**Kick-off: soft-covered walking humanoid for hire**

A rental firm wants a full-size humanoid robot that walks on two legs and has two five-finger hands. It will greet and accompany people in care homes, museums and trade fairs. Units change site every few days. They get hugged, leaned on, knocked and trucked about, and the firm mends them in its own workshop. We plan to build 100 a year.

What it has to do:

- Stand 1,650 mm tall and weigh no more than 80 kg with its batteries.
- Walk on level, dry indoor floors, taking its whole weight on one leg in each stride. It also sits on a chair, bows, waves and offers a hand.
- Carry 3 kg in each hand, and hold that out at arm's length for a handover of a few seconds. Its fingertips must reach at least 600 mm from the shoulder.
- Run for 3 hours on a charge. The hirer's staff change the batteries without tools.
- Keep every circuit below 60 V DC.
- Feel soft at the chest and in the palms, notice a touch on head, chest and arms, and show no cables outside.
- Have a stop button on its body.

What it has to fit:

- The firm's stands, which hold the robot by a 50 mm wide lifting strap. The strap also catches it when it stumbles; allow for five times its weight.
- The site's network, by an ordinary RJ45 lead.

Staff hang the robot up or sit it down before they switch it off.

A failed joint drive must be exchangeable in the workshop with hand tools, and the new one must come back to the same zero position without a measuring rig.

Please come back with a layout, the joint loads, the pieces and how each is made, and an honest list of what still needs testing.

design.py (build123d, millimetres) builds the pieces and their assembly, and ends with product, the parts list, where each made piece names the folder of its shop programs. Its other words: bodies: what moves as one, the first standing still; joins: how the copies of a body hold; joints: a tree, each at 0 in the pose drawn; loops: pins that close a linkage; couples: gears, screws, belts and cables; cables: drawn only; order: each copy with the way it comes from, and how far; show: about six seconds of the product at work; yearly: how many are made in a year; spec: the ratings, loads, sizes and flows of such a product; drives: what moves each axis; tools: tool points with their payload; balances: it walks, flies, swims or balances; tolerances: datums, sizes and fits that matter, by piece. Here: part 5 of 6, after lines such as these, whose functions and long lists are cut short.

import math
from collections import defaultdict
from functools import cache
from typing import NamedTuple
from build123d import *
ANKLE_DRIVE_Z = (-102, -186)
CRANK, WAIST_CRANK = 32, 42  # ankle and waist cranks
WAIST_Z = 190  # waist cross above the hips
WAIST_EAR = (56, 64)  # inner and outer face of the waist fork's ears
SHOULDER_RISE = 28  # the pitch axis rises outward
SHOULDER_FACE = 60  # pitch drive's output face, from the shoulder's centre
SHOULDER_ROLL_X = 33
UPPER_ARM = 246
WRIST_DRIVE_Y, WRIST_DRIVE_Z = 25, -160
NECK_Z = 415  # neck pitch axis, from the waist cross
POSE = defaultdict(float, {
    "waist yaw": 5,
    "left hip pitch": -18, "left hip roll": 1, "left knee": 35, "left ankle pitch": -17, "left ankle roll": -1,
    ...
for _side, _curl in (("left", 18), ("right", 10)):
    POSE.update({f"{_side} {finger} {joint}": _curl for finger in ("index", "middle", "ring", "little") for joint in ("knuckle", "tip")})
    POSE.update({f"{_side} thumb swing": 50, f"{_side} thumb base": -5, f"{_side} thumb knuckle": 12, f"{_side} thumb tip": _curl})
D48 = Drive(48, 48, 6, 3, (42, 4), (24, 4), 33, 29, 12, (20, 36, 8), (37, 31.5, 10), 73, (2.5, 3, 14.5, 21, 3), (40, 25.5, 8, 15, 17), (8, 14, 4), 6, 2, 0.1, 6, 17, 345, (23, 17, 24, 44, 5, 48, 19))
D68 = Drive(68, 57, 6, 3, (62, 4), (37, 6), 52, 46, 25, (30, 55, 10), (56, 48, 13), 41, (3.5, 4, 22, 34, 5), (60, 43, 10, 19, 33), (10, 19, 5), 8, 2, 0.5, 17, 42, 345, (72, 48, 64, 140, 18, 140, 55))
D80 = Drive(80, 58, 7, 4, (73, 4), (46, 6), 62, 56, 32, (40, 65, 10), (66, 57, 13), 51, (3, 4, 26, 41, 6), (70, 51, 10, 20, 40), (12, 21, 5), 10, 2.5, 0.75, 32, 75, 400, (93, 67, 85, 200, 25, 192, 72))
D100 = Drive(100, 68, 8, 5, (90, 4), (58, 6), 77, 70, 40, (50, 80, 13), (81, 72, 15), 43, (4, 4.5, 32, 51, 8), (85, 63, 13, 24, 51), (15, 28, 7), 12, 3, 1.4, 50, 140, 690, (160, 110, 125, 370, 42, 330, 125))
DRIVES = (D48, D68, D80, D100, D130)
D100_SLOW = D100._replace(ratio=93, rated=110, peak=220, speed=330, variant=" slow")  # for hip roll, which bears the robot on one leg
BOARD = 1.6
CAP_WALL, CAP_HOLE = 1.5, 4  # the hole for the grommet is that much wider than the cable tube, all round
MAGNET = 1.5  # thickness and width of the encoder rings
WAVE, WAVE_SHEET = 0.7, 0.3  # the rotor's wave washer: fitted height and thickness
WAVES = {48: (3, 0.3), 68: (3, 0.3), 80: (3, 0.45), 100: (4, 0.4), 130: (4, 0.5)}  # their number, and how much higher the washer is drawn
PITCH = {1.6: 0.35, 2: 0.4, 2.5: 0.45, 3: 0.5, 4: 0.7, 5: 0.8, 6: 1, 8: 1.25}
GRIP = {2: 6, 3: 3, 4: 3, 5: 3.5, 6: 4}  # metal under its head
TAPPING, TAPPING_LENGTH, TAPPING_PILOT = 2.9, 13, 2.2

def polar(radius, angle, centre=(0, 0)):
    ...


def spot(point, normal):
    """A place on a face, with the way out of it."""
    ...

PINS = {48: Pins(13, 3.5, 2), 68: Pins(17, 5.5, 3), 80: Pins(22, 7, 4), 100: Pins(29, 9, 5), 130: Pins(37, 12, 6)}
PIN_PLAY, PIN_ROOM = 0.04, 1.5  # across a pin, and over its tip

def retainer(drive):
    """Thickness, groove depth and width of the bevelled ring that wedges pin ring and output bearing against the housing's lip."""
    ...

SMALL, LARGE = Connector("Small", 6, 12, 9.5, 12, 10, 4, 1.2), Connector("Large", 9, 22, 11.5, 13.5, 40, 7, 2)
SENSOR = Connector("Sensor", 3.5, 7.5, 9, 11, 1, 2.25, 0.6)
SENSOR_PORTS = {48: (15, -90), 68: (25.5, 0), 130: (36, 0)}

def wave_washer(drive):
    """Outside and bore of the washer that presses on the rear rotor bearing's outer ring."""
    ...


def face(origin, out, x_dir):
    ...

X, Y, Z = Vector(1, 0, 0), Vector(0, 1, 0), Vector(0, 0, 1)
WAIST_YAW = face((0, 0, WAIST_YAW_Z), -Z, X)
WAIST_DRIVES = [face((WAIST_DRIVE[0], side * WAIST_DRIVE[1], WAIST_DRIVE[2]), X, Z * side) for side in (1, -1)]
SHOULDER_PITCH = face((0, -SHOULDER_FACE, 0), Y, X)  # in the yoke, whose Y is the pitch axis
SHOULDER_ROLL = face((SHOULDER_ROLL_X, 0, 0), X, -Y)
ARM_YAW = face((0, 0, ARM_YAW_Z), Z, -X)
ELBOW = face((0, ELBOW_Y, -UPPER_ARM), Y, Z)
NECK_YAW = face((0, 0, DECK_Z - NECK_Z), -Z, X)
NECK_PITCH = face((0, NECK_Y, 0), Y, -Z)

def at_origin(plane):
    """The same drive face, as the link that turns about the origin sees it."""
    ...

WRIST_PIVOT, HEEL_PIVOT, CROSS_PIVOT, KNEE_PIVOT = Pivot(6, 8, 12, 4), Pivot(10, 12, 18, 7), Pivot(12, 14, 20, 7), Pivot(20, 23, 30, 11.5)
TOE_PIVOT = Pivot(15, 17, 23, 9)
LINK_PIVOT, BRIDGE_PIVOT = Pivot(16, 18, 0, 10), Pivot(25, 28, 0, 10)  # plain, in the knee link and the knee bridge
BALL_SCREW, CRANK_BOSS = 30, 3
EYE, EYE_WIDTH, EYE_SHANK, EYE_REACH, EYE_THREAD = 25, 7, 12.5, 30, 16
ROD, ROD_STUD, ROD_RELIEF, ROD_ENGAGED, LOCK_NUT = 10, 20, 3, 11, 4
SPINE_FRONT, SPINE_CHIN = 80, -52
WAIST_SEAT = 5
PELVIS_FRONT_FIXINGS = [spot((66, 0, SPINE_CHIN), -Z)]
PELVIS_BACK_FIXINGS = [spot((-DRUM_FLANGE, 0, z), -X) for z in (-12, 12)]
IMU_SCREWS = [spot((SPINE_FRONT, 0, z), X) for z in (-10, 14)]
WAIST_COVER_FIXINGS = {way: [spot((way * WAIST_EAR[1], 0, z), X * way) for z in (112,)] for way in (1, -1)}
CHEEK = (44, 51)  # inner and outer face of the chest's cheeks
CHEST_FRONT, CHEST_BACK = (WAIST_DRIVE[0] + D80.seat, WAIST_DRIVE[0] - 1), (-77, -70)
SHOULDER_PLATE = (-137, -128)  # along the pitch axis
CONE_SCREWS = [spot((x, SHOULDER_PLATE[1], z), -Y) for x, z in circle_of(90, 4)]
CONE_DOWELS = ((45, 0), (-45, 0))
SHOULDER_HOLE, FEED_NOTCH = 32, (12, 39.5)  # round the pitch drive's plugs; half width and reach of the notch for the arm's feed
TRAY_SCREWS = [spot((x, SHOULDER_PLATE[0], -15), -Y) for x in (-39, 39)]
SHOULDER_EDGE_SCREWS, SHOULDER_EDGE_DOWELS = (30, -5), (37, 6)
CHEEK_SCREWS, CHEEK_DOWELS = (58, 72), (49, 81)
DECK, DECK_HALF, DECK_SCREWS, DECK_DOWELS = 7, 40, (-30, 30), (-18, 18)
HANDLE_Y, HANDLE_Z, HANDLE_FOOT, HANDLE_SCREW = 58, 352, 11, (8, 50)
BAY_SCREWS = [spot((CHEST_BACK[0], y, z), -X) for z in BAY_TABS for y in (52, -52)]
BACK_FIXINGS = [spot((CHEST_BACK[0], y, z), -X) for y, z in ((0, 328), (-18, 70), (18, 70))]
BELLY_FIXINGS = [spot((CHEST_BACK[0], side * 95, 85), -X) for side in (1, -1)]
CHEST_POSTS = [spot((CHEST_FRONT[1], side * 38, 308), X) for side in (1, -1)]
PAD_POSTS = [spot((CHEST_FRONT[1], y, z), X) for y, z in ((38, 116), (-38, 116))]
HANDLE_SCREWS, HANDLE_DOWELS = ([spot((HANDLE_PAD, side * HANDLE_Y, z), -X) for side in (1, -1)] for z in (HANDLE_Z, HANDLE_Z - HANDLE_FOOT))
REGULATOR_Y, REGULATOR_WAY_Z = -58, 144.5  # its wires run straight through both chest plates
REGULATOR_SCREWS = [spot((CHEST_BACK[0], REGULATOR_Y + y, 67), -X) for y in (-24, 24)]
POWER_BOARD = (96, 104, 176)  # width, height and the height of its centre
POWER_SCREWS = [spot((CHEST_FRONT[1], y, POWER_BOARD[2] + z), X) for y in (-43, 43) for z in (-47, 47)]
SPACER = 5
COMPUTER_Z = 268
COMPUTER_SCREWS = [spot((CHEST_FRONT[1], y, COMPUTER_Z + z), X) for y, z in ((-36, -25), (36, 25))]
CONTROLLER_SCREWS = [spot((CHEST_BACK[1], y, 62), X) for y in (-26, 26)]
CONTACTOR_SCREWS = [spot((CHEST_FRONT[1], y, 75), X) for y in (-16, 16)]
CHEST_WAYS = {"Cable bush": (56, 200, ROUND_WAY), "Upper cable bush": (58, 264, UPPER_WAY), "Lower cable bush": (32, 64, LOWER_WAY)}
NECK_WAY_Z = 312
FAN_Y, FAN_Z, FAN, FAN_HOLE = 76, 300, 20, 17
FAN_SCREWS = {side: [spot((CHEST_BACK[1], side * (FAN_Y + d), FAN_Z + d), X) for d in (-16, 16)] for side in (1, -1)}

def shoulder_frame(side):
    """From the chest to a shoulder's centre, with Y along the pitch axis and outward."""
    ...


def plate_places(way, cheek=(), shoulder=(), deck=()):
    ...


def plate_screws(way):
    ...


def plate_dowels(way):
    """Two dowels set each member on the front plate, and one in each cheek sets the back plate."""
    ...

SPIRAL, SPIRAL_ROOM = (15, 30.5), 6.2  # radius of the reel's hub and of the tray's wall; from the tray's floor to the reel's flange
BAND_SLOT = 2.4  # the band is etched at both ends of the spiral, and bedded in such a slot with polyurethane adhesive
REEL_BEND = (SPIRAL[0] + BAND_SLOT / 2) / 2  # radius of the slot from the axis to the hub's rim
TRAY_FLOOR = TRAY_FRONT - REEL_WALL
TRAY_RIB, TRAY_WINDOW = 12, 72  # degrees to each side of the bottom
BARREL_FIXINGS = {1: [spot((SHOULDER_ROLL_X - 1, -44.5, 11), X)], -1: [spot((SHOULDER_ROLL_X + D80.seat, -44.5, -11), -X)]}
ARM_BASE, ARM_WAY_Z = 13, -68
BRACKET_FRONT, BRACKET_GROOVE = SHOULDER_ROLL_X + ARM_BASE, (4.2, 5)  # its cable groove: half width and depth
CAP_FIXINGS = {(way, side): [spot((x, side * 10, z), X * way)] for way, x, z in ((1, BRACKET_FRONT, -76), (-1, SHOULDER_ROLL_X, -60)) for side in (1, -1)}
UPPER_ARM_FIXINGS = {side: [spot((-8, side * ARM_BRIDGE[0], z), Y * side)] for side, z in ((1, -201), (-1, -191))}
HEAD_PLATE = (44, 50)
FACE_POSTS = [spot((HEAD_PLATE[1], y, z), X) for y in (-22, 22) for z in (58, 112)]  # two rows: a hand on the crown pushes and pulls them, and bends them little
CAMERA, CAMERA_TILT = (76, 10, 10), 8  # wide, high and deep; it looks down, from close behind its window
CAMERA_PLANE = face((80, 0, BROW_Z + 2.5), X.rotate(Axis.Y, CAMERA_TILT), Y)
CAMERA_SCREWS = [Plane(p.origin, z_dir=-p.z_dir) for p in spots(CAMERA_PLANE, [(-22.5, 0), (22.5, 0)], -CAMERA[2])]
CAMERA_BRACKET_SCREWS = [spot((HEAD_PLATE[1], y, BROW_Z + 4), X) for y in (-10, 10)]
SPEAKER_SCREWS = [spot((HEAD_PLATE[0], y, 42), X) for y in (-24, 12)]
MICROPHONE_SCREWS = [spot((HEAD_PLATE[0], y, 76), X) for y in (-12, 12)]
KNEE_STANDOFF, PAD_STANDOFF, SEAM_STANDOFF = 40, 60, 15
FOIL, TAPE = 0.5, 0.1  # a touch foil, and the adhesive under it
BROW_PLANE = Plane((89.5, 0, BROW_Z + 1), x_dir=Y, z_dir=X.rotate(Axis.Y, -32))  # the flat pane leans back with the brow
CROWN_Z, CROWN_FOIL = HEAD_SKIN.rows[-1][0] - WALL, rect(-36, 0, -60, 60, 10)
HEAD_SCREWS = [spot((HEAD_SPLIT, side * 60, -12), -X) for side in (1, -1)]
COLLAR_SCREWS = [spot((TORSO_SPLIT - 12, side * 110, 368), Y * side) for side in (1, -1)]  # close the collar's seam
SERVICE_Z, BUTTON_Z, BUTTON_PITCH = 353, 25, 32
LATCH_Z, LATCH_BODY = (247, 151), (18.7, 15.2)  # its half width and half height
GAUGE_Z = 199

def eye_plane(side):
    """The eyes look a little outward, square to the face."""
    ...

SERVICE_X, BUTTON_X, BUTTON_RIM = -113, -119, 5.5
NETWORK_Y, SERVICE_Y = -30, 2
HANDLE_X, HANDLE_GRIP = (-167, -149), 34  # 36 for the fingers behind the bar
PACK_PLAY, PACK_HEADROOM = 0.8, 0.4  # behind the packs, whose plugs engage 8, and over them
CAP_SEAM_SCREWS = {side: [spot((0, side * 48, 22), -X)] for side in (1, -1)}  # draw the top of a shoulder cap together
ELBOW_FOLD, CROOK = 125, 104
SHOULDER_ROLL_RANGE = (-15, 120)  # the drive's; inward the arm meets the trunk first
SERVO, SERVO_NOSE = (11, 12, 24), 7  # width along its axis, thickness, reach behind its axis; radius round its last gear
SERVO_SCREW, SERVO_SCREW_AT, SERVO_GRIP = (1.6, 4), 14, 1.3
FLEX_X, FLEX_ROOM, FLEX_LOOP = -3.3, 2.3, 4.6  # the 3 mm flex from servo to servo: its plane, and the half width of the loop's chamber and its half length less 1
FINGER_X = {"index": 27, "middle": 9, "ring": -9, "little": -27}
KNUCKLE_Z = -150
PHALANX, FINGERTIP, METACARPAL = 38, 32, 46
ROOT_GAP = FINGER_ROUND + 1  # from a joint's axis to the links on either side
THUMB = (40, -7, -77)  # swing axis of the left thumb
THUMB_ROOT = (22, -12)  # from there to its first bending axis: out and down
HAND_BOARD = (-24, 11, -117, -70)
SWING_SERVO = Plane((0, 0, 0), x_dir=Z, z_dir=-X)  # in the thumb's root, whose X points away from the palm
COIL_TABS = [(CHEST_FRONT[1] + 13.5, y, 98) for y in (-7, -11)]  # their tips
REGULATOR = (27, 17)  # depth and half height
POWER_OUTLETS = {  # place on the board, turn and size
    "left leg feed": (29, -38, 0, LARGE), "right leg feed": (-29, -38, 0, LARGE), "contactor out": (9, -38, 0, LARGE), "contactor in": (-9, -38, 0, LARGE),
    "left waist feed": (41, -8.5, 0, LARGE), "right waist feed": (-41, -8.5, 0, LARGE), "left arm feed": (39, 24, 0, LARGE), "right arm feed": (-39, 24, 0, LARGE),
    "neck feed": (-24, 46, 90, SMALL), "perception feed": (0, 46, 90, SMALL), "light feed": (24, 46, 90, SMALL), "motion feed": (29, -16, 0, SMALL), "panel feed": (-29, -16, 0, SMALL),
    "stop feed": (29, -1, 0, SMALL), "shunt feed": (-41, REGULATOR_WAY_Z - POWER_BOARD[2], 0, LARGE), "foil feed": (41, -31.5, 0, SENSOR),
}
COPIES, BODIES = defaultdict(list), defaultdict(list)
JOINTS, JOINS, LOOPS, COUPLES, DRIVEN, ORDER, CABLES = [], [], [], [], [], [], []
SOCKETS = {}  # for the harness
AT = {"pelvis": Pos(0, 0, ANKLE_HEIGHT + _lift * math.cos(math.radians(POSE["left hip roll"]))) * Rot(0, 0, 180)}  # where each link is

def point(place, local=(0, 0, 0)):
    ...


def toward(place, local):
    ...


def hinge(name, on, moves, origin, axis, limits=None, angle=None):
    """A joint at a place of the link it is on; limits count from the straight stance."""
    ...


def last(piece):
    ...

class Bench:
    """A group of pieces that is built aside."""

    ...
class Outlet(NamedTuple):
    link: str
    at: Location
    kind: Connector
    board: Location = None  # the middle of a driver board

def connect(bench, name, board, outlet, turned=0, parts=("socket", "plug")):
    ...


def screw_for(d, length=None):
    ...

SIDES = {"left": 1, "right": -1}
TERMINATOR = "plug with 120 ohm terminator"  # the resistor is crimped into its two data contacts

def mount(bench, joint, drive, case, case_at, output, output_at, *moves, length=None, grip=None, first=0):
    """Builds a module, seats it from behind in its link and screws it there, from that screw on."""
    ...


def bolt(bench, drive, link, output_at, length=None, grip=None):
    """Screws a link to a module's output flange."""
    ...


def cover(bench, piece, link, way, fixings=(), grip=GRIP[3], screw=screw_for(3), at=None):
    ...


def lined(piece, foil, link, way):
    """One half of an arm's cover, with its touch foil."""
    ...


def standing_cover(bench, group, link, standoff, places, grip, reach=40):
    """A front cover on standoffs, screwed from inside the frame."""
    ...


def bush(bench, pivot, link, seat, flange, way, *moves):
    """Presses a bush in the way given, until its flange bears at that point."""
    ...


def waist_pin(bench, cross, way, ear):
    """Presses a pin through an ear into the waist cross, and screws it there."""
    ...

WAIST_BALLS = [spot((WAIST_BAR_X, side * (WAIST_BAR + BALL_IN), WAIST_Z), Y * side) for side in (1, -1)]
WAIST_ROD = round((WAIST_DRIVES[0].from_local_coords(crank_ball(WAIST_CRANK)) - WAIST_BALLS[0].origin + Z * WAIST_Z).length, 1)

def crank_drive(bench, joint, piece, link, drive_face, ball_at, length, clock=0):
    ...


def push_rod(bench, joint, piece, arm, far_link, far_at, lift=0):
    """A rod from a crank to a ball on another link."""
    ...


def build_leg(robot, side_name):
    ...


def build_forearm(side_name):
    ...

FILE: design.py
def shoulder_root(side_name):
    """The cone with the pitch drive, on its plate, and the clock spring behind them."""
    side, joint, link = SIDES[side_name], f"{side_name} shoulder pitch", f"{side_name} shoulder"
    at = AT["chest"] * shoulder_frame(side)
    hinge(joint, "chest", link, shoulder_frame(side), Y * side, (-170, 170))  # past 85 only with the arm rolled out, clear of the head
    bench = Bench(f"{side_name} shoulder root")
    cone = bench.put("Shoulder cone", "chest", at * SHOULDER_PITCH.location)
    mount(bench, joint, D80, "chest", at * SHOULDER_PITCH.location, link, AT[link] * SHOULDER_PITCH.location)
    plate_at = at * Rot(0, 90 - 90 * side, 0)
    bench.dowels(3, "chest", at, [spot((x, SHOULDER_PLATE[1], z), -Y) for x, z in CONE_DOWELS], cone)
    plate = bench.put("Shoulder plate", "chest", plate_at, -Y * 50)
    bench.screws(screw_for(4), "chest", plate_at, CONE_SCREWS, GRIP[4])
    bench.dowels(3, "chest", AT["chest"], [p for p in plate_places(1, shoulder=SHOULDER_EDGE_DOWELS) if p.origin.Y * side > 0], plate)
    bench.put("Cable tray", "chest", plate_at * SHOULDER_PITCH.location, -Z * 50)
    bench.screws(screw_for(3), "chest", plate_at, TRAY_SCREWS, GRIP[3])
    bench.put("Cable reel", link, AT[link] * SHOULDER_PITCH.location, -Z * 100, join=(last("Output flange 80"), "snap"))  # with the drive at its zero
    return bench


def build_arm(robot, side_name):
    side = SIDES[side_name]
    roll, yaw, bend = (f"{side_name} {j}" for j in ("shoulder roll", "arm yaw", "elbow"))
    yoke, cap, upper, elbow = (f"{side_name} {link}" for link in ("shoulder", "shoulder cap", "upper arm", "elbow"))
    hinge(roll, yoke, cap, Rot(side * (90 - SHOULDER_RISE) - 90, 0, 0), X * side, SHOULDER_ROLL_RANGE)
    at = hinge(yaw, cap, upper, Pos(), Z * side, (-100, 100))
    hinge(bend, upper, elbow, Pos(0, 0, -UPPER_ARM), Y, (-ELBOW_FOLD, 0))
    robot.put("Shoulder yoke", yoke, AT[yoke], Y * 100)
    bolt(robot, D80, yoke, AT[yoke] * SHOULDER_PITCH.location, 14, D80.plate)
    mount(robot, roll, D80, yoke, AT[yoke] * SHOULDER_ROLL.location, cap, AT[cap] * SHOULDER_ROLL.location)
    for way, piece in ((1, "Front shoulder barrel"), (-1, "Rear shoulder barrel")):
        cover(robot, piece, yoke, X * way, BARREL_FIXINGS[way])

    arm = Bench(f"{side_name} arm")
    arm.put("Upper arm frame", upper, at)
    mount(arm, yaw, D68, upper, at * ARM_YAW.location, cap, AT[cap] * ARM_YAW.location, -Z * 9.5, -X * 120)
    elbow_at = at * ELBOW.location
    mount(arm, bend, D68, upper, elbow_at, elbow, AT[elbow] * at_origin(ELBOW).location)
    arm.put("Elbow cap", upper, elbow_at, -Z * 90, join=(last("Drive housing 68"), "glue"))
    bracket = arm.put("Shoulder bracket", cap, AT[cap], Z * 60)
    bolt(arm, D68, cap, AT[cap] * ARM_YAW.location)
    arm.put("Cable bush", cap, AT[cap] * spot((SHOULDER_ROLL_X, 0, ARM_WAY_Z), -X).location, Z * 20, join=(bracket, "glue"))
    arm.fit(build_forearm(side_name), AT[elbow], Y * 4, -Z * 150)
    bolt(arm, D68, elbow, AT[elbow] * at_origin(ELBOW).location)
    for way, piece in ((1, "Upper arm cover A"), (-1, "Upper arm cover B")):
        arm.fit(lined(piece, "Upper arm foil", upper, way), at, X * 4.2 + Y * way * 3, Y * way * 200)
        arm.screws(screw_for(3), upper, at, UPPER_ARM_FIXINGS[way], GRIP[3])
    robot.fit(arm, AT[cap], X * 4, Y * side * 200)
    bolt(robot, D80, cap, AT[cap] * SHOULDER_ROLL.location)
    for way, name in ((1, "front"), (-1, "rear")):
        cover(robot, f"{side_name.title()} {name} shoulder cap", cap, X * way, CAP_FIXINGS[way, side])
    robot.screws("Tapping screw", cap, AT[cap], CAP_SEAM_SCREWS[side], GRIP[3], 80)


def build_neck():
    """The deck with both neck drives and the head's chassis."""
    neck_at = hinge("neck yaw", "chest", "neck", Pos(0, 0, NECK_Z), Z, (-70, 70))
    at = hinge("neck pitch", "neck", "head", Pos(), Y, (-25, 25))
    bench = Bench("neck")
    bench.put("Neck frame", "neck", neck_at * Rot(0, 180, 0))
    deck_at = AT["chest"] * Pos(0, 0, NECK_Z) * NECK_YAW.location
    mount(bench, "neck yaw", D48, "neck", neck_at * NECK_YAW.location, "chest", deck_at, -Z * 9.3, Y * 90)
    mount(bench, "neck pitch", D48, "neck", neck_at * NECK_PITCH.location, "head", at * NECK_PITCH.location)
    deck = bench.put("Chest deck", "chest", AT["chest"], -Z * 40)
    bolt(bench, D48, "chest", deck_at)
    bench.dowels(3, "chest", AT["chest"], plate_places(1, deck=DECK_DOWELS), deck)
    chassis = Bench("head chassis")
    chassis.put("Head chassis", "head", at)
    thickness = HEAD_PLATE[1] - HEAD_PLATE[0]
    for piece, places in (("Speaker", SPEAKER_SCREWS), ("Microphone array", MICROPHONE_SCREWS)):
        chassis.put(piece, "head", at, -X * 90)
        chassis.screws(screw_for(3, 12), "head", at, places, thickness)
    camera = Bench("camera")
    camera.put("Camera bracket", "head", at)
    cover(camera, "Depth camera", "head", CAMERA_PLANE.z_dir, CAMERA_SCREWS)
    chassis.fit(camera, at, X * 90)
    chassis.screws("Tapping screw", "head", at, CAMERA_BRACKET_SCREWS, -thickness)
    bench.fit(chassis, at, Y * 100)
    bolt(bench, D48, "head", at * NECK_PITCH.location)
    return bench


def build_trunk(robot):
    """Waist and chest frame, with the electrics."""
    fork_at = hinge("waist yaw", "pelvis", "waist", Pos(), Z, (-90, 90))
    hinge("waist roll", "waist", "waist cross", Pos(0, 0, WAIST_Z), X, (-15, 15))
    at = hinge("waist pitch", "waist cross", "chest", Pos(), Y, (-15, 30))
    waist = Bench("waist")
    fork_piece = waist.put("Waist fork", "waist", fork_at)
    mount(waist, "waist yaw", D100, "waist", fork_at * WAIST_YAW.location, "pelvis", AT["pelvis"] * WAIST_YAW.location)
    for way in (X, -X):
        bush(waist, CROSS_PIVOT, "waist", fork_piece, way * WAIST_EAR[0] + Z * WAIST_Z, way, Z * 50)
    cross = waist.put("Waist cross", "waist cross", AT["waist cross"], Z * 60)
    for way in (X, -X):
        waist_pin(waist, cross, way, WAIST_EAR[0])
    robot.fit(waist, fork_at, Z * 100)
    bolt(robot, D100, "pelvis", AT["pelvis"] * WAIST_YAW.location, grip=WAIST_SEAT)
    cover(robot, "Inertial sensor", "pelvis", X, IMU_SCREWS)

    chest = Bench("chest")
    plate = chest.put("Chest front plate", "chest", at)
    for piece, y, z in [("Cable bush", 0, NECK_WAY_Z), ("Cable bush", REGULATOR_Y, REGULATOR_WAY_Z), *((piece, side * y, z) for piece, (y, z, _) in CHEST_WAYS.items() for side in (1, -1))]:
        chest.put(piece, "chest", at * face((CHEST_FRONT[1], y, z), X, Y).location, Z * 20, join=(plate, "glue"))
    for name, side in SIDES.items():
        hanger = Bench(f"{name} cheek")
        cheek = hanger.put("Chest cheek", "chest", at * Pos(0, side * sum(CHEEK) / 2, 0))
        bush(hanger, CROSS_PIVOT, "chest", cheek, Y * side * CHEEK[0], Y * side)
        hanger.dowels(3, "chest", at, [p for p in plate_places(1, CHEEK_DOWELS) + plate_dowels(-1) if p.origin.Y * side > 0], cheek)
        chest.fit(hanger, at, -X * 150)
        chest.fit(shoulder_root(name), at, -X * 150)
    chest.fit(build_neck(), at, -X * 4, Z * 150)
    chest.screws(screw_for(4), "chest", at, plate_screws(1), GRIP[4])
    for name, drive, ball in zip(SIDES, WAIST_DRIVES, WAIST_BALLS):
        crank_drive(chest, f"{name} waist", "Waist crank", "chest", drive, fork_at * ball.location, WAIST_ROD, 90 - 90 * SIDES[name])
    for piece, places in (("Perception computer", COMPUTER_SCREWS), ("Contactor", CONTACTOR_SCREWS)):
        cover(chest, piece, "chest", X, places, -GRIP[3])
    for place in POWER_SCREWS:
        chest.put("Board spacer", "chest", at * place.location, Z * 40)
    power, board_at = Bench("power board"), at * face((CHEST_FRONT[1] + SPACER, 0, POWER_BOARD[2]), X, Y).location
    board = power.put("Power board", "chest", board_at)
    for name, (y, z, angle, kind) in POWER_OUTLETS.items():
        connect(power, name, board, Outlet("chest", board_at * Pos(y, z, BOARD) * Rot(0, 0, angle), kind))
    for turned in (0, 180):
        power.put("Battery plug", "chest", at * Pos(0, 0, GAUGE_Z) * Rot(turned, 0, 0), -X * 40, join=(board, "solder"))
    chest.fit(power, at, X * 100)
    chest.screws(screw_for(3, 12), "chest", at, POWER_SCREWS, SPACER + BOARD)
    back = Bench("chest back")
    plate = back.put("Chest back plate", "chest", at)
    back.dowels(5, "chest", at, HANDLE_DOWELS, plate)
    back.put("Cable bush", "chest", at * face((CHEST_BACK[0], REGULATOR_Y, REGULATOR_WAY_Z), -X, Y).location, Z * 20, join=(plate, "glue"))
    cover(back, "Motion computer", "chest", X, CONTROLLER_SCREWS, -GRIP[3])
    for side in (1, -1):
        back.put("Fan", "chest", at * face((CHEST_BACK[1], side * FAN_Y, FAN_Z), X, Y).location, Z * 40)
        back.screws(screw_for(3, 25), "chest", at, FAN_SCREWS[side], FAN)
    chest.fit(back, at, -X * 150)
    chest.screws(screw_for(4), "chest", at, plate_screws(-1), GRIP[4])
    cover(chest, "Shunt regulator", "chest", -X, REGULATOR_SCREWS)
    robot.fit(chest, at, Z * 150)
    for way in (Y, -Y):
        waist_pin(robot, cross, way, CHEEK[0])
    for name, ball in zip(SIDES, WAIST_BALLS):
        push_rod(robot, f"{name} waist", "Waist rod", WAIST_CRANK, "waist", fork_at * ball.location)


def panel_fitting(bench, piece, nut, x, y, z):
    place = AT["chest"] * face((x + 0.5, y, z), -X, Z).location
    bench.put(piece, "chest", place, Z * 50)
    bench.put(nut, "chest", place * Pos(0, 0, -5), -Z * 50)


def dress(robot):
    """The covers of pelvis, trunk and head, and the batteries."""
    for piece, way, fixings in (("Front pelvis cover", X, PELVIS_FRONT_FIXINGS), ("Rear pelvis cover", -X, PELVIS_BACK_FIXINGS)):
        cover(robot, piece, "pelvis", way, fixings)
    for turned in (0, 180):
        cover(robot, "Waist cover", "waist", X, WAIST_COVER_FIXINGS[1], 2, at=AT["waist"] * Rot(0, 0, turned))
    at, head_at = AT["chest"], AT["head"]
    mask = Bench("face")
    made = mask.put("Face shell", "head", head_at)
    mask.put("Brow window", "head", head_at * BROW_PLANE.location, Z * 60, join=(made, "glue"))
    mask.put("Head foil", "head", head_at, -Z * 10, -X * 100, join=(made, "glue"))
    for side in (1, -1):
        for piece in ("Eye display", "Eye lens"):
            mask.put(piece, "head", head_at * eye_plane(side).location, Z * 50, join=(made, "glue"))
    robot.fit(mask, head_at, X * 250)
    robot.screws("Tapping screw", "head", head_at, FACE_POSTS, HEAD_PLATE[0] - HEAD_PLATE[1])
    cover(robot, "Rear head shell", "head", -X, HEAD_SCREWS, screw="Tapping screw")
    front = Bench("chest cover")
    made = front.put("Chest cover", "chest", at)
    strip = front.put("Light strip", "chest", at, X * 60, join=(made, "glue"))
    front.put("LED tape", "chest", at, -X * 60, join=(strip, "glue"))
    robot.fit(front, at, X * 250)
    robot.screws("Tapping screw", "chest", at, CHEST_POSTS, -4, 160)
    breast = Bench("chest pad")
    made = breast.put("Chest pad", "chest", at)
    breast.put("Chest padding", "chest", at, X * 150, join=(made, "glue"))
    breast.put("Chest foil", "chest", at, -X * 150, join=(made, "glue"))
    standing_cover(robot, breast, "chest", "Pad standoff", PAD_POSTS, -4, 160)
    bay = cover(robot, "Battery bay", "chest", -X, BAY_SCREWS)

    back = Bench("back cover")
    made = back.put("Back cover", "chest", at)
    for name in SIDES:
        back.put(f"{name.title()} vent", "chest", at, -X * 60, join=(made, "glue"))
    panel = back.put("Service panel", "chest", at, -X * 60, join=(made, "glue"))
    back.put("Network socket", "chest", at * face((SERVICE_X + 0.5, NETWORK_Y, SERVICE_Z), -X, -Y).location, Z * 50, join=(panel, "snap"))
    panel_fitting(back, "Service socket", "Panel nut M8", SERVICE_X, SERVICE_Y, SERVICE_Z)
    robot.fit(back, at, -X * 250)
    robot.screws(screw_for(3), "chest", at, BACK_FIXINGS, GRIP[3])
    robot.screws("Tapping screw", "chest", at, COLLAR_SCREWS, GRIP[3])
    belly = Bench("belly cover")
    made = belly.put("Belly cover", "chest", at)
    belly.put("Button panel", "chest", at, -X * 60, join=(made, "glue"))
    for k, piece, nut in ((1, "Stop button", "Panel nut M19"), (0, "Charging socket", "Panel nut M16"), (-1, "Power button", "Panel nut M19")):
        panel_fitting(belly, piece, nut, BUTTON_X, k * BUTTON_PITCH, BUTTON_Z)
    robot.fit(belly, at, -X * 250)
    robot.screws(screw_for(3), "chest", at, BELLY_FIXINGS, GRIP[3])
    cover(robot, "Handle", "chest", -X, HANDLE_SCREWS, HANDLE_GRIP, screw_for(*HANDLE_SCREW))
    for turned, drop in ((0, 0), (180, PACK_HEADROOM)):  # one lies on the shelf, the other on the floor
        robot.put("Battery pack", "chest", at * Pos(0, 0, GAUGE_Z - drop) * Rot(turned, 0, 0), -X * 250)
    door = Bench("hatch")
    made = door.put("Hatch", "chest", at)
    door.put("Charge gauge", "chest", at, X * 40, join=(made, "glue"))
    for z, turned in zip(LATCH_Z, (0, 180)):
        place = at * Pos(0, 0, z) * Rot(turned, 0, 0)
        door.put("Hatch latch", "chest", place, -X * 40, join=(made, "glue"))
        door.put("Latch tongue", "chest", place, Z * 80, join=(bay, "snap"))  # it slides against the latch's own spring
    robot.fit(door, at, -X * 100)


def build_robot():
    robot = Bench("robot")
    robot.put("Pelvis spine", "pelvis", AT["pelvis"])
    build_trunk(robot)
    for name in SIDES:
        build_leg(robot, name)
        build_arm(robot, name)
    dress(robot)
    ORDER.extend(robot.steps)


build_robot()


def copies(name, piece):
    return [place * piece for place in COPIES[name]]


# ================================================================ the harness
BEND = 3.1  # radius of a bend, in cable diameters
BRANCH, TAIL, SIGNAL, LEAD, WIRE, RIBBON, FLEX = 4, 3, 2.2, 1.6, 1.1, 0.6, 0.3  # jacketed cables, single wires, the palm's ribbons and the fingers' flat flex
CORE = {4: 3.2, 2.5: 2.6, 1.5: 2, 0.75: 1.5, 0.25: 1.1}  # fine-stranded wires in FEP: section, and diameter over the insulation
PAIR = 1.6  # twisted pair of 2 x 0.14 mm2, for CAN
# From shoulder pitch to roll the chain is a high-flex flat cable, with strands of 0.05 and the pair between the power wires. It is formed as a spiral, and split beyond that.
SPIRAL_TURNS = 4  # with the arm hanging; the last ends early, at the tray's rib
BAND_FLARE, BAND_LEVEL = 12, 10  # radius of its bend from the axis into the reel's slot; its middle above the board, at the plug
WRIST_LOOP = ((-30, -34, -167), (-30, -17, -167), (-20, -17, -184), (-18, -33, -188), (-18, -33, -205))  # slack beside the wrist drive, paid out as the wrist pitches


def on(link, *corners):
    return [(link, Vector(point(AT[link], corner))) for corner in corners]


def plug(name, u=0, v=0):
    """Where a cable leaves a plug: away from its drive's axis (u), sideways (v), or else at its top."""
    link, at, kind, _ = SOCKETS[name]
    return [(link, Vector(point(at, (u * kind.deep / 2, v * kind.wide / 2, kind.level if u or v else kind.high))))]


def bore(name, shift=0, beyond=0):
    """From a drive's plug into its cable tube, that far beside and beyond its axis."""
    link, _, kind, board = SOCKETS[name]
    return plug(name, -1) + [(link, Vector(point(board, (-beyond, shift, kind.level))))]


def stations(runs, radius, least):
    """Where the bends round the corners begin and end; each rides on the link of its corner."""
    links, corners = zip(*(corner for run in runs for corner in run))
    ways = [(b - a).normalized() for a, b in zip(corners, corners[1:])]
    found = [(links[0], corners[0], ways[0])]
    for link, corner, before, after in zip(links[1:], corners[1:], ways, ways[1:]):
        reach = max(radius * math.tan(math.radians(before.get_angle(after)) / 2), least)
        found += [(link, corner - before * reach, before), (link, corner + after * reach, after)]
    found.append((links[-1], corners[-1], ways[-1]))
    return [s for s, following in zip(found, found[1:]) if s is found[0] or (following[1] - s[1]).length > least / 2] + found[-1:]


def draw(d, colour, through):
    CABLES.append({"d": d, "finish": f"{colour} rubber", "through": [[link, [round(v, 2) for v in at], [round(v, 4) for v in way]] for link, at, way in through]})


def cable(d, *runs, colour="black"):
    draw(d, colour, stations(runs, BEND * d, d))


def chain(section, *runs, flank, colours=("red", "black", "blue"), starts=((), (), ())):
    """Two power wires and a CAN pair, loose beside each other so that they twist freely. The pair starts on that flank: a link, and a way in it. Each may come from stations of its own."""
    d = CORE[section]
    pair = min(PAIR, d)
    apart, aside = d / 2 + 0.03, math.sqrt(((d + pair) / 2 + 0.05) ** 2 - d * d / 4)
    wires = ((d, apart, -aside / 3), (d, -apart, -aside / 3), (pair, 0, aside * 2 / 3))
    path, out, frames = stations(runs, BEND * d + apart + 0.3, d), Vector(toward(AT[flank[0]], flank[1])), []
    for (_, _, before), (_, _, way) in zip(path[:1] + path, path):
        out = (out - (before + way) * (out.dot(way) / (1 + before.dot(way)))).normalized()  # carried round the bend without a twist
        frames.append((way.cross(out), out))
    for (size, u, v), colour, start in zip(wires, colours, starts):
        draw(size, colour, [*start, *((link, at + beside * u + out * v, way) for (link, at, way), (beside, out) in zip(path, frames))])


def clock_spring(name, side, beside):
    """Stations of the wire that far beside the band's middle: from the pitch drive's plug, through tray and spiral, into the reel's stem. The right one is the left one's mirror image.

    The band is fast only behind the tray's rib and in the reel's slot."""
    joint, yoke = f"{name} shoulder pitch", f"{name} shoulder"
    frames = {"chest": AT["chest"] * shoulder_frame(side) * SHOULDER_PITCH.location, yoke: AT[yoke] * SHOULDER_PITCH.location}
    level, under, inner, outer = TRAY_FLOOR - SPIRAL_ROOM / 2, D80.board_back - BAND_LEVEL, 2 * REEL_BEND, SPIRAL[1] - BAND_SLOT / 2

    def station(link, radius, angle, z=level, climb=0, growth=0):
        run, up = polar(1, climb)
        angle -= math.degrees(beside * up / radius)
        (x, y), (u, v) = polar(radius, angle, (-REEL_BEND * (link == yoke), 0)), polar(run, angle + 90 - math.degrees(growth / radius))
        return link, Vector(point(frames[link], (x, side * y, z + beside * run))), -Vector(toward(frames[link], (u, side * v, up)))

    reel = [station(yoke, REEL_BEND, 0, D80.stack_front, -90)] if beside else []  # the pair steps aside before the power wires close up
    for dip in (90, 60, 30, 0):
        along, z = polar(BAND_FLARE, 270 - dip, (BAND_FLARE, level + BAND_FLARE))
        reel.append(station(yoke, REEL_BEND, math.degrees(along / REEL_BEND), z, -dip))
    reel += [station(yoke, REEL_BEND, angle) for angle in (135, 180)]
    start, steps = 180 + POSE[joint], 8 * SPIRAL_TURNS
    sweep = 360 * SPIRAL_TURNS + 90 - TRAY_RIB - start
    spiral = [station("chest", inner + (outer - inner) * k / steps, start + sweep * k / steps, growth=(outer - inner) / math.radians(sweep)) for k in range(1, steps + 1)]
    climb = 2 * math.degrees(math.atan2(under - level, outer * math.radians(TRAY_WINDOW - TRAY_RIB)))
    tail = [station("chest", outer, 90 + TRAY_RIB), station("chest", outer, 90 + (TRAY_RIB + TRAY_WINDOW) / 2, (level + under) / 2, climb)]
    tail += [station("chest", outer, 90 + TRAY_WINDOW + 36 * k, under) for k in range(4)]  # under the tray, long enough to plug in
    socket = SOCKETS[joint, side].at
    end = "chest", Vector(point(socket, (0, side * LARGE.wide / 2, BAND_LEVEL - beside))), Vector(toward(socket, Y * side))
    return [*reel, *spiral, *tail, end][::-1]


def leads(d, link, apart, *corners):
    """A red and a black wire, side by side."""
    for way, colour in ((1, "red"), (-1, "black")):
        cable(d, on(link, *(Vector(corner) + apart * way * (d / 2 + 0.05) for corner in corners)), colour=colour)


def wire_leg(name, side):
    hip, yoke, thigh, shank = (f"{name} {link}" for link in ("hip", "hip yoke", "thigh", "shank"))
    pitch, roll, yaw, knee, upper, lower = (f"{name} {j}" for j in ("hip pitch", "hip roll", "hip yaw", "knee drive", "upper ankle", "lower ankle"))
    y = side * 2.6  # two chains lie side by side in a tube: four wires of 3.2 and two pairs take 10 of its 11
    chain(4, plug(f"{name} leg feed", v=-1), on("chest", (56, side * 28.5, 62), (18, side * 28.5, 62), (-1, y, 38)), on("waist", (0, y, 168)),
          on("pelvis", (0, y, 44)), plug((pitch, side), v=side), flank=("chest", Vector(0.9, side, 0)))
    chain(4, bore((roll, 1), y * side), on(hip, (0, -y, 0)), bore((pitch, -side), side * 0.8, 1.2)[::-1], flank=(hip, Vector(0.5, -side, 0)))
    chain(4, bore((roll, -1), -y * side), on(yoke, (-35, y, 0), (-12, y, -20), (0, 0, -50)), bore((yaw, -1))[::-1], flank=(hip, Vector(0.5, side, 0)))
    chain(4, plug((yaw, 1), v=1), on(thigh, (-12, -60, -180), (-26, -60, -219)), plug((knee, 1), 1), flank=(thigh, -Z))
    chain(2.5, plug((knee, -1), v=-1), on(thigh, (32, -60, -249), (24, -60, -322), (32, -14, -336), (30, -12, -390), (24, -10, -420)),
          on(shank, (24, -10, -14), (51, 0, -52), (51, 0, ANKLE_DRIVE_Z[0])), plug((upper, 1), -1), flank=(thigh, -Y))
    chain(2.5, plug((upper, -1), 1), on(shank, (49, -26, sum(ANKLE_DRIVE_Z) / 2)), plug((lower, 1), 1), flank=(shank, -X))


def flex(joint, plane, *onward, way=1):
    """From a servo's nose, where it leaves in the middle of the joint's range, through an S in the next link. The range asks 3 mm of it, and the S has 7 or more to give."""
    link, (turned, held) = f"{joint} link", next((sum(j["range"]) / 2, j["on"]) for j in JOINTS if j["name"] == joint)
    nose = [plane.from_local_coords((FLEX_X, *polar(radius, -90 - way * turned))) for radius in (SERVO_NOSE, SERVO_NOSE + 1.2)]
    first, second = -ROOT_GAP - 1.3, -ROOT_GAP - 3.7
    loop = [plane.from_local_coords((FLEX_X, y * way, z)) for y, z in ((-FLEX_LOOP, first), (FLEX_LOOP, first), (FLEX_LOOP, second), (0, second))]
    if abs(turned) < 20:  # nearly straight, it makes the loop's first bend in the middle
        loop[0] = plane.from_local_coords((FLEX_X, 0, first))
    cable(FLEX, [(held, at) for _, at in on(link, *nose)], on(link, *loop, *onward))

def wire_hand(name, side):
    hand = f"{name} hand"
    for finger, x in FINGER_X.items():
        start = sum(HAND_BOARD[:2]) / 2 + x * 0.45
        cable(RIBBON, on(hand, (start, side * 1.8, HAND_BOARD[2]), (start, side * 1.8, -120), (x, 0, -122.5), (x, 0, KNUCKLE_Z + SERVO[2])))
    cable(RIBBON, on(hand, (5, side, THUMB[2]), (5, side * THUMB[1], THUMB[2]), (THUMB[0] - SERVO[2], side * THUMB[1], THUMB[2])))
    links = [(f"{finger} knuckle", PHALANX) for finger in FINGER_X] + [("thumb base", METACARPAL), ("thumb knuckle", PHALANX)]
    for joint, length in links:
        flex(f"{name} {joint}", Plane.XY, (FLEX_X, 0, SERVO[2] - length))
    out, down = THUMB_ROOT
    flank, tail = out - SERVO[1] / 2 - 1, down + SERVO[2]
    flex(f"{name} thumb swing", SWING_SERVO, (flank, 0, FLEX_X), (flank, 0, tail + 1.4), (out, 0, tail + 1.4), (out, 0, tail), way=side)


def wire_arm(name, side):
    yoke, cap, upper, elbow, forearm, gimbal, hand = (f"{name} {link}" for link in ("shoulder", "shoulder cap", "upper arm", "elbow", "forearm", "wrist", "hand"))
    pitch, roll, yaw, bend, twist, drive, wrist = (f"{name} {j}" for j in ("shoulder pitch", "shoulder roll", "arm yaw", "elbow", "forearm twist", "wrist drive", "wrist roll"))
    groove, apart = BRACKET_FRONT - 2, (CORE[1.5] + PAIR) / 2 + 0.05
    low, level = 3 - FEED_NOTCH[1], D80.board_back - LARGE.level - SHOULDER_FACE
    round_tray = [point(shoulder_frame(side), (x, y, side * z)) for x, y, z in ((34, level - 18, -30), (4, level - 18, low), (4, level, low))]
    chain(1.5, plug(f"{name} arm feed", side), on("chest", (56, side * 56, 200), (22, side * 56, 200), *round_tray), plug((pitch, -side), v=-side), flank=("chest", Z))
    chain(1.5, on(yoke, (0, -72, 0), (0, -45, 0), (-39, -39, 24)), plug((roll, 1), 1), flank=(yoke, X), starts=[clock_spring(name, side, way * apart) for way in (side, -side, 0)])
    chain(1.5, bore((roll, -1)), on(cap, (groove, 0, 0), (groove, 0, -69), (0, 0, -69)), bore((yaw, 1))[::-1], flank=(yoke, Vector(-0.57, 0, 1)))
    chain(1.5, plug((yaw, -1), 1), on(upper, (-26, -15, -163), (-18, -40, -163), (-18, -40, -215)), plug((bend, 1), 1), flank=(upper, -Z))
    chain(0.75, bore((bend, -1)), on(elbow, (0, 34, 0), (0, 34, -46), (0, 0, -46)), bore((twist, -1))[::-1], flank=(upper, Vector(1, 0.5, 0)))
    chain(0.75, plug((twist, 1), 1), on(forearm, (18, -14, -127), (16, -34, -127), (16, -34, -140)), plug((drive, -1), 1), flank=(forearm, X))
    chain(0.75, plug((drive, 1), v=1), on(forearm, *WRIST_LOOP), on(gimbal, (-16, -30, 21), (-32, -20, 21)), plug((wrist, -1), 1), flank=(forearm, Z))
    chain(0.75, bore((wrist, 1)), on(hand, (37.5, 0, 0), (37.5, 0, -35), (0, 0, -35), (0, side * 2.5, HAND_BOARD[3])), flank=(gimbal, Vector(0.6, 1, 0)))
    cable(LEAD, plug((yaw, 0), 1), on(upper, (-39, 0, -163), (-33, 26, -156), (-21, 33, -150), (-21, 44.2, -150)))  # touch foils
    cable(LEAD, plug((bend, 0), 1), on(upper, (0, -39.5, -212), (13.6, -37, -205), (13.6, -34, -176), (21, -34, -150), (21, -44.2, -150)))
    cable(LEAD, plug((twist, 0), 1), on(forearm, (0, 22.5, -126.5), (21, 22.5, -128), (20, 34, -145), (20, 42.1, -145)))
    cable(LEAD, plug((drive, 0)), on(forearm, (SENSOR_PORTS[48][0], -43.9, WRIST_DRIVE_Z)))
    wire_hand(name, side)


def wire_trunk():
    for name, side in SIDES.items():
        chain(1.5, plug(f"{name} waist feed", side), on("chest", (56, side * 62, 167.5), (56, side * 96, 142), (22, side * 94, 141), (-34, side * 66, 134)), plug((f"{name} waist", -side), 1), flank=("chest", X))
        chain(4, plug("contactor out" if side > 0 else "contactor in", v=-1), on("chest", (56, side * 9, 118), (82.5, side * 9, 100), (82.5, side * 9, 77.5)), flank=("chest", -X), colours=("red", "red"))
        chain(0.25, on("chest", (50, side * 45, 272), (50, side * 58, 272), (-42, side * 58, 272), (-60, side * 66, 268), (-60, side * 66, FAN_Z - 20)), flank=("chest", X), colours=("red", "black"))  # fan
    chain(1.5, bore(("left waist", 1)), on("chest", (-34, 92, 42), (-22, 22, 40), (8, 12, 30), (5.4, 0, 17)), on("waist", (5.4, 0, 170)), plug(("waist yaw", 1), -1), flank=("chest", X))
    plug_end = POWER_BOARD[2] + POWER_OUTLETS["contactor in"][1] - LARGE.wide / 2
    for (x, y, z), colour in zip(COIL_TABS, ("red", "black")):  # the contactor's coil, from the data poles of its inlet plug
        cable(WIRE, on("chest", (x, y, plug_end), (x, y, z)), colour=colour)
    x, top = CHEST_BACK[0] - 16, REGULATOR_SCREWS[0].origin.Z + REGULATOR[1]
    chain(4, plug("shunt feed", -1), on("chest", (55, REGULATOR_Y, REGULATOR_WAY_Z), (x, REGULATOR_Y, REGULATOR_WAY_Z), (x, REGULATOR_Y, top)), flank=("chest", X), colours=("red", "black"))
    cable(LEAD, plug("foil feed"), on("chest", (100, 41, 144.5), (100, 20, 80), (113.4, 20, 80)))  # touch foil
    cable(TAIL, on("chest", (-10, -31, 55.5), (79, -31, 55.5), (79, -31.5, 100), (79, -31.5, COMPUTER_Z - 35)), colour="blue")  # Ethernet between the computers
    cable(SIGNAL, plug(("left hip pitch", 0), 1), on("pelvis", (46, 9.5, 0), (58, 0, 2), (SPINE_FRONT, 0, 2)))  # inertial sensor
    cable(BRANCH, plug("perception feed", 1), on("chest", (54, 0, COMPUTER_Z - 35)))
    cable(BRANCH, plug("motion feed"), on("chest", (72, 29, 160), (72, 35, 69), (-10, 35, 69)))
    cable(SIGNAL, plug("light feed"), on("chest", (100, 24, 222), (100, 20, 295), (112.5, 20, 295)))
    rear = BUTTON_X + 26.5
    cable(BRANCH, plug("panel feed"), on("chest", (72, -29, 160), (72, -35, 69), (20, -35, 69), (0, -34, 38), (-60, -BUTTON_PITCH, BUTTON_Z), (rear, -BUTTON_PITCH, BUTTON_Z)))
    cable(TAIL, plug("stop feed"), on("chest", (79, 29, 175), (79, 35, 57), (20, 35, 57), (0, 34, 37), (-60, BUTTON_PITCH, BUTTON_Z), (rear, BUTTON_PITCH, BUTTON_Z)))
    cable(TAIL, on("chest", (rear - 13, 9.5 - BUTTON_PITCH, BUTTON_Z), (rear - 13, -8, BUTTON_Z)))  # on to the charging socket
    for y, x, side in ((NETWORK_Y, SERVICE_X + 20.5, -1), (SERVICE_Y, SERVICE_X + 12.5, 1)):
        cable(TAIL, on("chest", (52, side * 45, 258), (52, side * 58, 258), (10, side * 56, 258), (-44, side * 48, 330), (-70, y, 342), (-82, y, SERVICE_Z), (x, y, SERVICE_Z)))


def wire_head():
    y, hub = 1.2, HEAD_PLATE[0] - 5
    chain(0.25, bore(("neck yaw", -1), -y), on("chest", (0, -y, 313.5), (94, -y, 313.5), (94, -24, 222)), plug("neck feed"), flank=("neck", Vector(0, -1, -0.55)))
    chain(0.25, plug(("neck yaw", 1), 1), on("neck", (22, 17, -33), (22, -31, -33)), plug(("neck pitch", 1), 1), flank=("neck", Z))
    cable(SIGNAL, on("chest", (60, 6, COMPUTER_Z + 35), (60, 6, 313.5), (40, y, 313.5), (0, y, 313.5)), on("neck", (0, y, -31), (-32, y, -31), (-32, y, 10)), on("head", (-10, 0, 50), (10, 0, 76), (hub - 4, 0, 76)))
    cable(LEAD, on("head", (hub, 0, 84), (hub, 0, 102), (-10, 0, 114), (-10, 0, CROWN_Z - FOIL)))  # touch foil
    leads(WIRE, "head", Y, (hub, 0, 68), (hub, 0, 52))  # speaker
    end = CAMERA_PLANE.from_local_coords((-CAMERA[0] / 2 + 5, 0, -CAMERA[2]))
    cable(SIGNAL, on("head", (hub, -25, 78), (hub, -42, 78), (hub + 2, -42, end.Z), (56, -40, end.Z), (62, end.Y, end.Z), end))  # camera
    for side in (1, -1):
        eye = eye_plane(side)
        cable(SIGNAL, on("head", (hub - 2, side * 8, 68), (hub - 2, side * 8, 60), (58, side * 8, 60), (58, side * 14, 30), eye.origin - eye.z_dir * 24, eye.origin - eye.z_dir * 8))


for _name, _side in SIDES.items():
    wire_leg(_name, _side)
    wire_arm(_name, _side)
wire_trunk()
wire_head()


# ================================================================ the product
SKIN, PAD, DARK = "#d6cbaa paint", "#a99a72 paint", "#17171a paint"
CHAMPAGNE, BRONZE, BLACK = "#b9ad94 anodised aluminium", "#6f5d50 anodised aluminium", "#2a2a2d anodised aluminium"
STRONG, PLAIN, STEEL = "aluminium 7075-T6", "aluminium 6061-T6", "alloy steel 42CrMo4"


def made(material, finish, *names):
    return {name: {"folder": name.lower().replace(" ", "_"), "material": material, "finish": finish} for name in names}


def bought(name, finish, material, grams, tapped=(), way=1, **more):
    """Tapped holes are M3, 7 deep."""
    threads = [{"male": False, "d": 3, "pitch": PITCH[3], "from": list(p.origin), "to": list(p.origin + p.z_dir * 7 * way)} for p in tapped]
    return {"bought": name, "finish": finish, "material": material, "grams": grams, **({"threads": threads} if threads else {}), **more}


def ring_grams(outside, bore, length):
    """Of steel."""
    return round(math.pi / 4 * (outside ** 2 - bore ** 2) * length * 7.85e-3, 2)


def thread(male, d, pitch, start, end, hand=""):
    return [{"male": male, "d": d, "pitch": pitch, "from": [0, 0, start], "to": [0, 0, end], **({"hand": "left"} if hand else {})}]


def gear_pieces(drive):
    size, pins = f"{drive.od}{drive.variant}", PINS[drive.od]
    gears = (f"cycloidal reducer set, one stage, two discs of {drive.ratio} lobes, {drive.ratio + 1} pins on a circle of {drive.gear[1]:g}, {drive.ratio} to 1, "
             f"{drive.peak} N m peak, knurled pin ring and hollow eccentric")
    threads = [{"male": False, "d": pins.screw, "pitch": PITCH[pins.screw], "from": list(top.origin), "to": list(low.origin)}
               for top, low in zip(pins.places(drive.bearing_front - PIN_ROOM), pins.places(drive.gear_front - 1.5))]
    return {f"Pin ring {size}": bought(gears, "blackened steel", "bearing steel", drive.grams[2]), f"Cycloid carrier {size}": bought(gears, "steel", "bearing steel", drive.grams[3], threads=threads),
            f"Eccentric {size}": bought(gears, "ground steel", "bearing steel", drive.grams[4])}


def drive_pieces(drive):
    size, (bore, outside, width) = drive.od, drive.bearing
    rollers = f"crossed roller bearing {bore} x {outside} x {width}, sealed"
    motor = f"frameless torque motor {drive.motor[0]} x {drive.motor[2]}, bore {drive.motor[4]}, {drive.motor_torque} N m, 48 V"
    balls = {8: "ball bearing MR148, 8 x 14 x 4", 10: "BEARING 6800", 12: "BEARING 6801", 15: "BEARING 6902", 17: "BEARING 6903"}[drive.ball[0]]
    units = (("Output bearing outer ring", rollers, "ground steel", "bearing steel"), ("Output bearing inner ring", rollers, "ground steel", "bearing steel"),
             ("Stator", motor, "copper", "laminated silicon steel and copper"), ("Rotor", motor, "nickel", "steel ring with neodymium magnets"))
    return {
        **made(STRONG, BLACK, f"Drive housing {size}", f"Output flange {size}", f"Rotor shaft {size}"),
        **made(PLAIN, BLACK, f"End shield {size}", f"Drive cap {size}"),
        **made("stainless steel 304", "stainless steel", f"Cable tube {size}"),
        **made("FR4", "green", f"Driver board {size}"),
        **{f"{piece} {size}": bought(name, finish, material, grams) for (piece, name, finish, material), grams in zip(units, drive.grams[:2] + drive.grams[5:])},
        **gear_pieces(drive),
        f"Retaining ring {size}": bought(f"bevelled retaining ring for a bore of {drive.gear[0]}, {retainer(drive)[0]} thick", "blackened steel", "spring steel", round(size ** 2 / 1400, 1), flexible=True),
        f"Wave washer {size}": bought("wave spring washer {:g} x {:g} x {:g}, {} waves, 20 N".format(*wave_washer(drive), WAVE_SHEET, WAVES[size][0]), "bright steel", "spring steel",
                                      ring_grams(*wave_washer(drive), WAVE_SHEET), flexible=True),
        f"Grommet {size}": bought(f"rubber grommet for a {drive.tube + 2 * CAP_HOLE} mm hole, bore {drive.tube + 4}, 1 mm panel", "black rubber", "rubber", round(drive.tube / 20, 1), flexible=True),
        **{f"Rotor bearing {ring} ring {size}": {"bought": balls, **({} if size > 48 else {"finish": "ground steel", "material": "bearing steel", "grams": 1})} for ring in ("outer", "inner")},
        **{f"{which} encoder ring {size}": bought(f"ring magnet N42SH for an absolute magnetic encoder, magnetised across, {d + 2 * MAGNET:g} x {d} x {MAGNET}", "nickel", "neodymium", round(d / 20, 1))
           for which, d in (("Rotor", drive.ball[0]), ("Output", drive.tube))},
    }


ROD_END, FINGER_SERVO, LATCH = "wide-angle female rod end M8{}, bore 8, flanged ball, 33 degrees, 12 kN", "micro servo 11 x 14 x 31 with hardened spur gears, slip clutch and encoder, 12 V, 1.2 N m", "flush slide latch with sprung tongue"
PIECES = {
    **{name: entry for drive in DRIVES for name, entry in drive_pieces(drive).items()},
    **gear_pieces(D100_SLOW),
    **made(STRONG, CHAMPAGNE, "Pelvis spine", "Waist fork", "Waist cross", "Hip yoke", "Thigh head", "Shoulder bracket", "Upper arm frame", "Elbow bracket", "Forearm frame", "Wrist crank",
           "Wrist gimbal", "Hand bracket", "Drive cheek", "Chest back plate"),
    **made(STRONG, BLACK, "Outer thigh plate", "Inner thigh plate", "Thigh spacer", "Knee crank", "Knee bridge", "Knee link", "Shank frame", "Ankle cross", "Foot plate", "Crank", "Waist crank", "Neck frame"),
    **made(STRONG, BRONZE, "Hip drum", "Hip bracket", "Shoulder yoke"),
    **made(PLAIN, CHAMPAGNE, "Chest front plate", "Chest cheek", "Chest deck", "Shoulder plate", "Head chassis"),
    **made(PLAIN, SKIN, "Shoulder cone"),
    **made("phosphor bronze", "bronze", "Wrist link"),
    **made(STEEL, "blackened steel", "Long ankle rod", "Short ankle rod", "Waist rod"),
    **made("stainless steel 420", "stainless steel", "Cross pin", "Ankle roll pin", "Ankle pitch pin", "Knee axle", "Knee journal", "Knee link pin", "Wrist pin", "Wrist link pin"),
    **made("PA12", SKIN, "Face shell", "Rear head shell", "Chest cover", "Back cover", "Waist cover", "Front pelvis cover", "Rear pelvis cover", "Left hip cover", "Right hip cover",
           "Shin cover", "Front shoulder barrel", "Rear shoulder barrel", "Left front shoulder cap", "Left rear shoulder cap",
           "Right front shoulder cap", "Right rear shoulder cap", "Upper arm cover A", "Upper arm cover B", "Elbow cap", "Elbow cuff", "Gimbal cover", "Wrist cover",
           "Left palm", "Right palm", "Phalanx", "Fingertip", "Thumb root", "Thumb metacarpal"),
    **made("silicone", "#a99a72 rubber", "Left palm pad", "Right palm pad"),
    **made("foam", "#a99a72 rubber", "Chest padding"),
    **made("PA12", PAD, "Hatch", "Button panel", "Left vent", "Right vent"),
    **made(STRONG, PAD, "Handle"),
    **made("PC-ABS", SKIN, "Front thigh cover", "Rear thigh cover", "Hip roll cap", "Shoe upper", "Forearm cover A", "Forearm cover B"),
    **made("PC-ABS", PAD, "Chest pad", "Belly cover", "Calf cover A", "Calf cover B"),
    **made("PA12", DARK, "Service panel", "Battery bay", "Camera bracket"),
    **made("PA12", "white plastic", "Cable reel", "Cable tray"),
    **made("acrylic", "clear", "Brow window"),
    **made("resin", "#a9a6f5 plastic", "Light strip"),
    **made("rubber", "#b5a47c rubber", "Sole"),
    **made("FR4", "green", "Power board"),
    **{f"Bush {p.pin}": bought(f"{'flanged' if p.flange else 'plain'} PTFE-lined bush {p.pin} x {p.bush} x {p.length}", "bronze", "steel-backed bronze with PTFE",
                               ring_grams(p.bush, p.pin, p.length) + ring_grams(max(p.flange, p.bush), p.bush, p.wall))
       for p in (WRIST_PIVOT, HEEL_PIVOT, CROSS_PIVOT, TOE_PIVOT, LINK_PIVOT, KNEE_PIVOT, BRIDGE_PIVOT)},
    **{f"Rod end eye{hand}": bought(ROD_END.format(hand), "blackened steel", "steel", 24, threads=thread(False, 8, PITCH[8], -EYE_REACH, EYE_THREAD - EYE_REACH, hand)) for hand in ("", " left-hand")},
    **{f"Rod end ball{hand}": bought(ROD_END.format(hand), "chrome", "bearing steel", 24) for hand in ("", " left-hand")},
    "Lock nut": {"bought": "ISO4035 M8"},
    "Lock nut left-hand": bought("thin hexagon nut M8 left-hand, 13 across flats, 4 thick", "zinc", "steel", 3, threads=thread(False, 8, PITCH[8], 0, LOCK_NUT, "left")),
    "Button screw": {"bought": f"ISO7380 M8x{BALL_SCREW}"},
    "Finger servo case": bought(FINGER_SERVO, "#8d8672 anodised aluminium", "aluminium", 14, threads=[
        {"male": False, "d": SERVO_SCREW[0], "pitch": PITCH[SERVO_SCREW[0]], "from": [0, -SERVO[1] / 2, SERVO_SCREW_AT], "to": [0, SERVO[1] / 2, SERVO_SCREW_AT]}]),
    "Finger servo hub": bought(FINGER_SERVO, "steel", "steel", 2),
    "Battery pack": bought("lithium-ion battery pack 46.8 V 12.5 Ah, 585 Wh, with protection, 30 A fuse, thermistor and floating socket", "black plastic", "PC-ABS V0 and cells", 3120),
    "Perception computer": bought("embedded GPU computer 12 V 40 W with heat sink and fan", BLACK, "aluminium", 620, COMPUTER_SCREWS),
    "Motion computer": bought("real-time computer 12 V 15 W", BLACK, "aluminium", 220, CONTROLLER_SCREWS),
    "Contactor": bought("DC contactor 60 V 100 A, coil 48 V", "black plastic", "PBT", 130, CONTACTOR_SCREWS),
    "Shunt regulator": bought("shunt regulator with braking resistor, opens at 56 V, 4 kW for half a second, 60 W mean", BLACK, "aluminium", 140),
    **{f"{kind.name} {part}": bought(f"keyed locking connector pair with releasable crimp contacts, 2 power and 2 data poles, 60 V {kind.amps} A", finish, "PA66 and brass", max(kind.amps / 16, 0.2))
       for kind in (SENSOR, SMALL, LARGE) for part, finish in (("socket", "#e0b020 plastic"), ("plug", "black plastic"), (TERMINATOR, "black plastic")) if f"{kind.name} {part}" in COPIES},
    "Battery plug": bought("blind-mate battery blade connector, 60 V 60 A", "black plastic", "PA66 and brass", 14),
    "LED tape": bought("flexible LED tape 12 V 1 W", "white plastic", "polyimide", 2),
    **{f"{name} standoff": bought(f"hexagon standoff 5.5 x {length}, M3 and self-tapping stud", "brass", "brass", length / 5,
                                  threads=thread(False, 3, PITCH[3], 0, 9) + thread(True, TAPPING, -1.1, length, length + 8)) for name, length in (("Knee", KNEE_STANDOFF), ("Pad", PAD_STANDOFF), ("Seam", SEAM_STANDOFF))},
    "Board spacer": bought("spacer sleeve 3.2 x 6 x 5", "aluminium", "aluminium", 0.3),
    "Fan": bought("fan 40 x 40 x 20, 12 V 1.6 W", "black plastic", "PBT", 32),
    "Inertial sensor": bought("inertial measurement unit 9 to 60 V with its own fuse, CAN", BLACK, "aluminium", 14),
    "Depth camera": bought("colour and structured-light depth camera module 76 x 10 x 10, 56 degrees high, 5 V, USB", BLACK, "aluminium", 20, CAMERA_SCREWS, -1),
    "Speaker": bought("box speaker 4 ohm 3 W", "black plastic", "ABS", 22, SPEAKER_SCREWS, -1),
    "Microphone array": bought("four-microphone array with amplifier and USB hub, 5 V", "black plastic", "ABS", 14, MICROPHONE_SCREWS, -1),
    "Eye display": bought("round LCD module 1.2 inch, 5 V", "black plastic", "glass", 7),
    "Eye lens": bought("domed cover glass 30.7 x 5, polished", "clear", "glass", 7),
    **{f"{name} foil": bought(f"self-adhesive capacitive touch foil, {zones} zones, with its controller, 5 to 60 V, CAN or USB", "amber plastic", "polyimide and copper", grams)
       for name, zones, grams in (("Chest", 9, 12), ("Head", 6, 4), ("Upper arm", 2, 2), ("Forearm", 2, 3))},
    "Hand controller": bought("twelve-channel servo controller with 48 V to 12 V converter, CAN with 120 ohm terminator", "black plastic", "ABS", 22),
    "Hatch latch": bought(LATCH, "#a99a72 plastic", "PC-ABS", 9),
    "Latch tongue": bought(LATCH, "#a99a72 plastic", "acetal (POM)", 3),
    "Charge gauge": bought("battery gauge with button, five lights and spring contacts", "#d8f0d0 plastic", "PC", 8),
    "Stop button": bought("latching stop button 19 mm, two break contacts, 48 V 5 A", "#b3362a plastic", "stainless steel", 18, threads=thread(True, 19, 1, 0, -10)),
    "Power button": bought("latching ring-lit push button 19 mm, 48 V 5 A", "stainless steel", "stainless steel", 18, threads=thread(True, 19, 1, 0, -10)),
    "Charging socket": bought("circular panel socket 16 mm, 60 V 10 A", "nickel", "zinc", 12, threads=thread(True, 16, 1, 0, -10)),
    "Service socket": bought("circular panel socket M8, four poles", "nickel", "brass", 4, threads=thread(True, 8, 0.5, 0, -10)),
    "Network socket": bought("RJ45 snap-in coupler", "nickel", "ABS", 6),
    **{f"Panel nut M{d}": bought(f"panel nut M{d} x {pitch}", "nickel", "brass", d / 6, threads=thread(False, d, pitch, 0, 3)) for d, pitch in ((8, 0.5), (16, 1), (19, 1))},
    **{name: bought(f"flanged nylon cable bush for a hole {2 * (r + run):g} x {2 * r:g}, 7 mm panel", "black plastic", "PA66", 0.4) for name, (_, _, (r, run)) in CHEST_WAYS.items()},
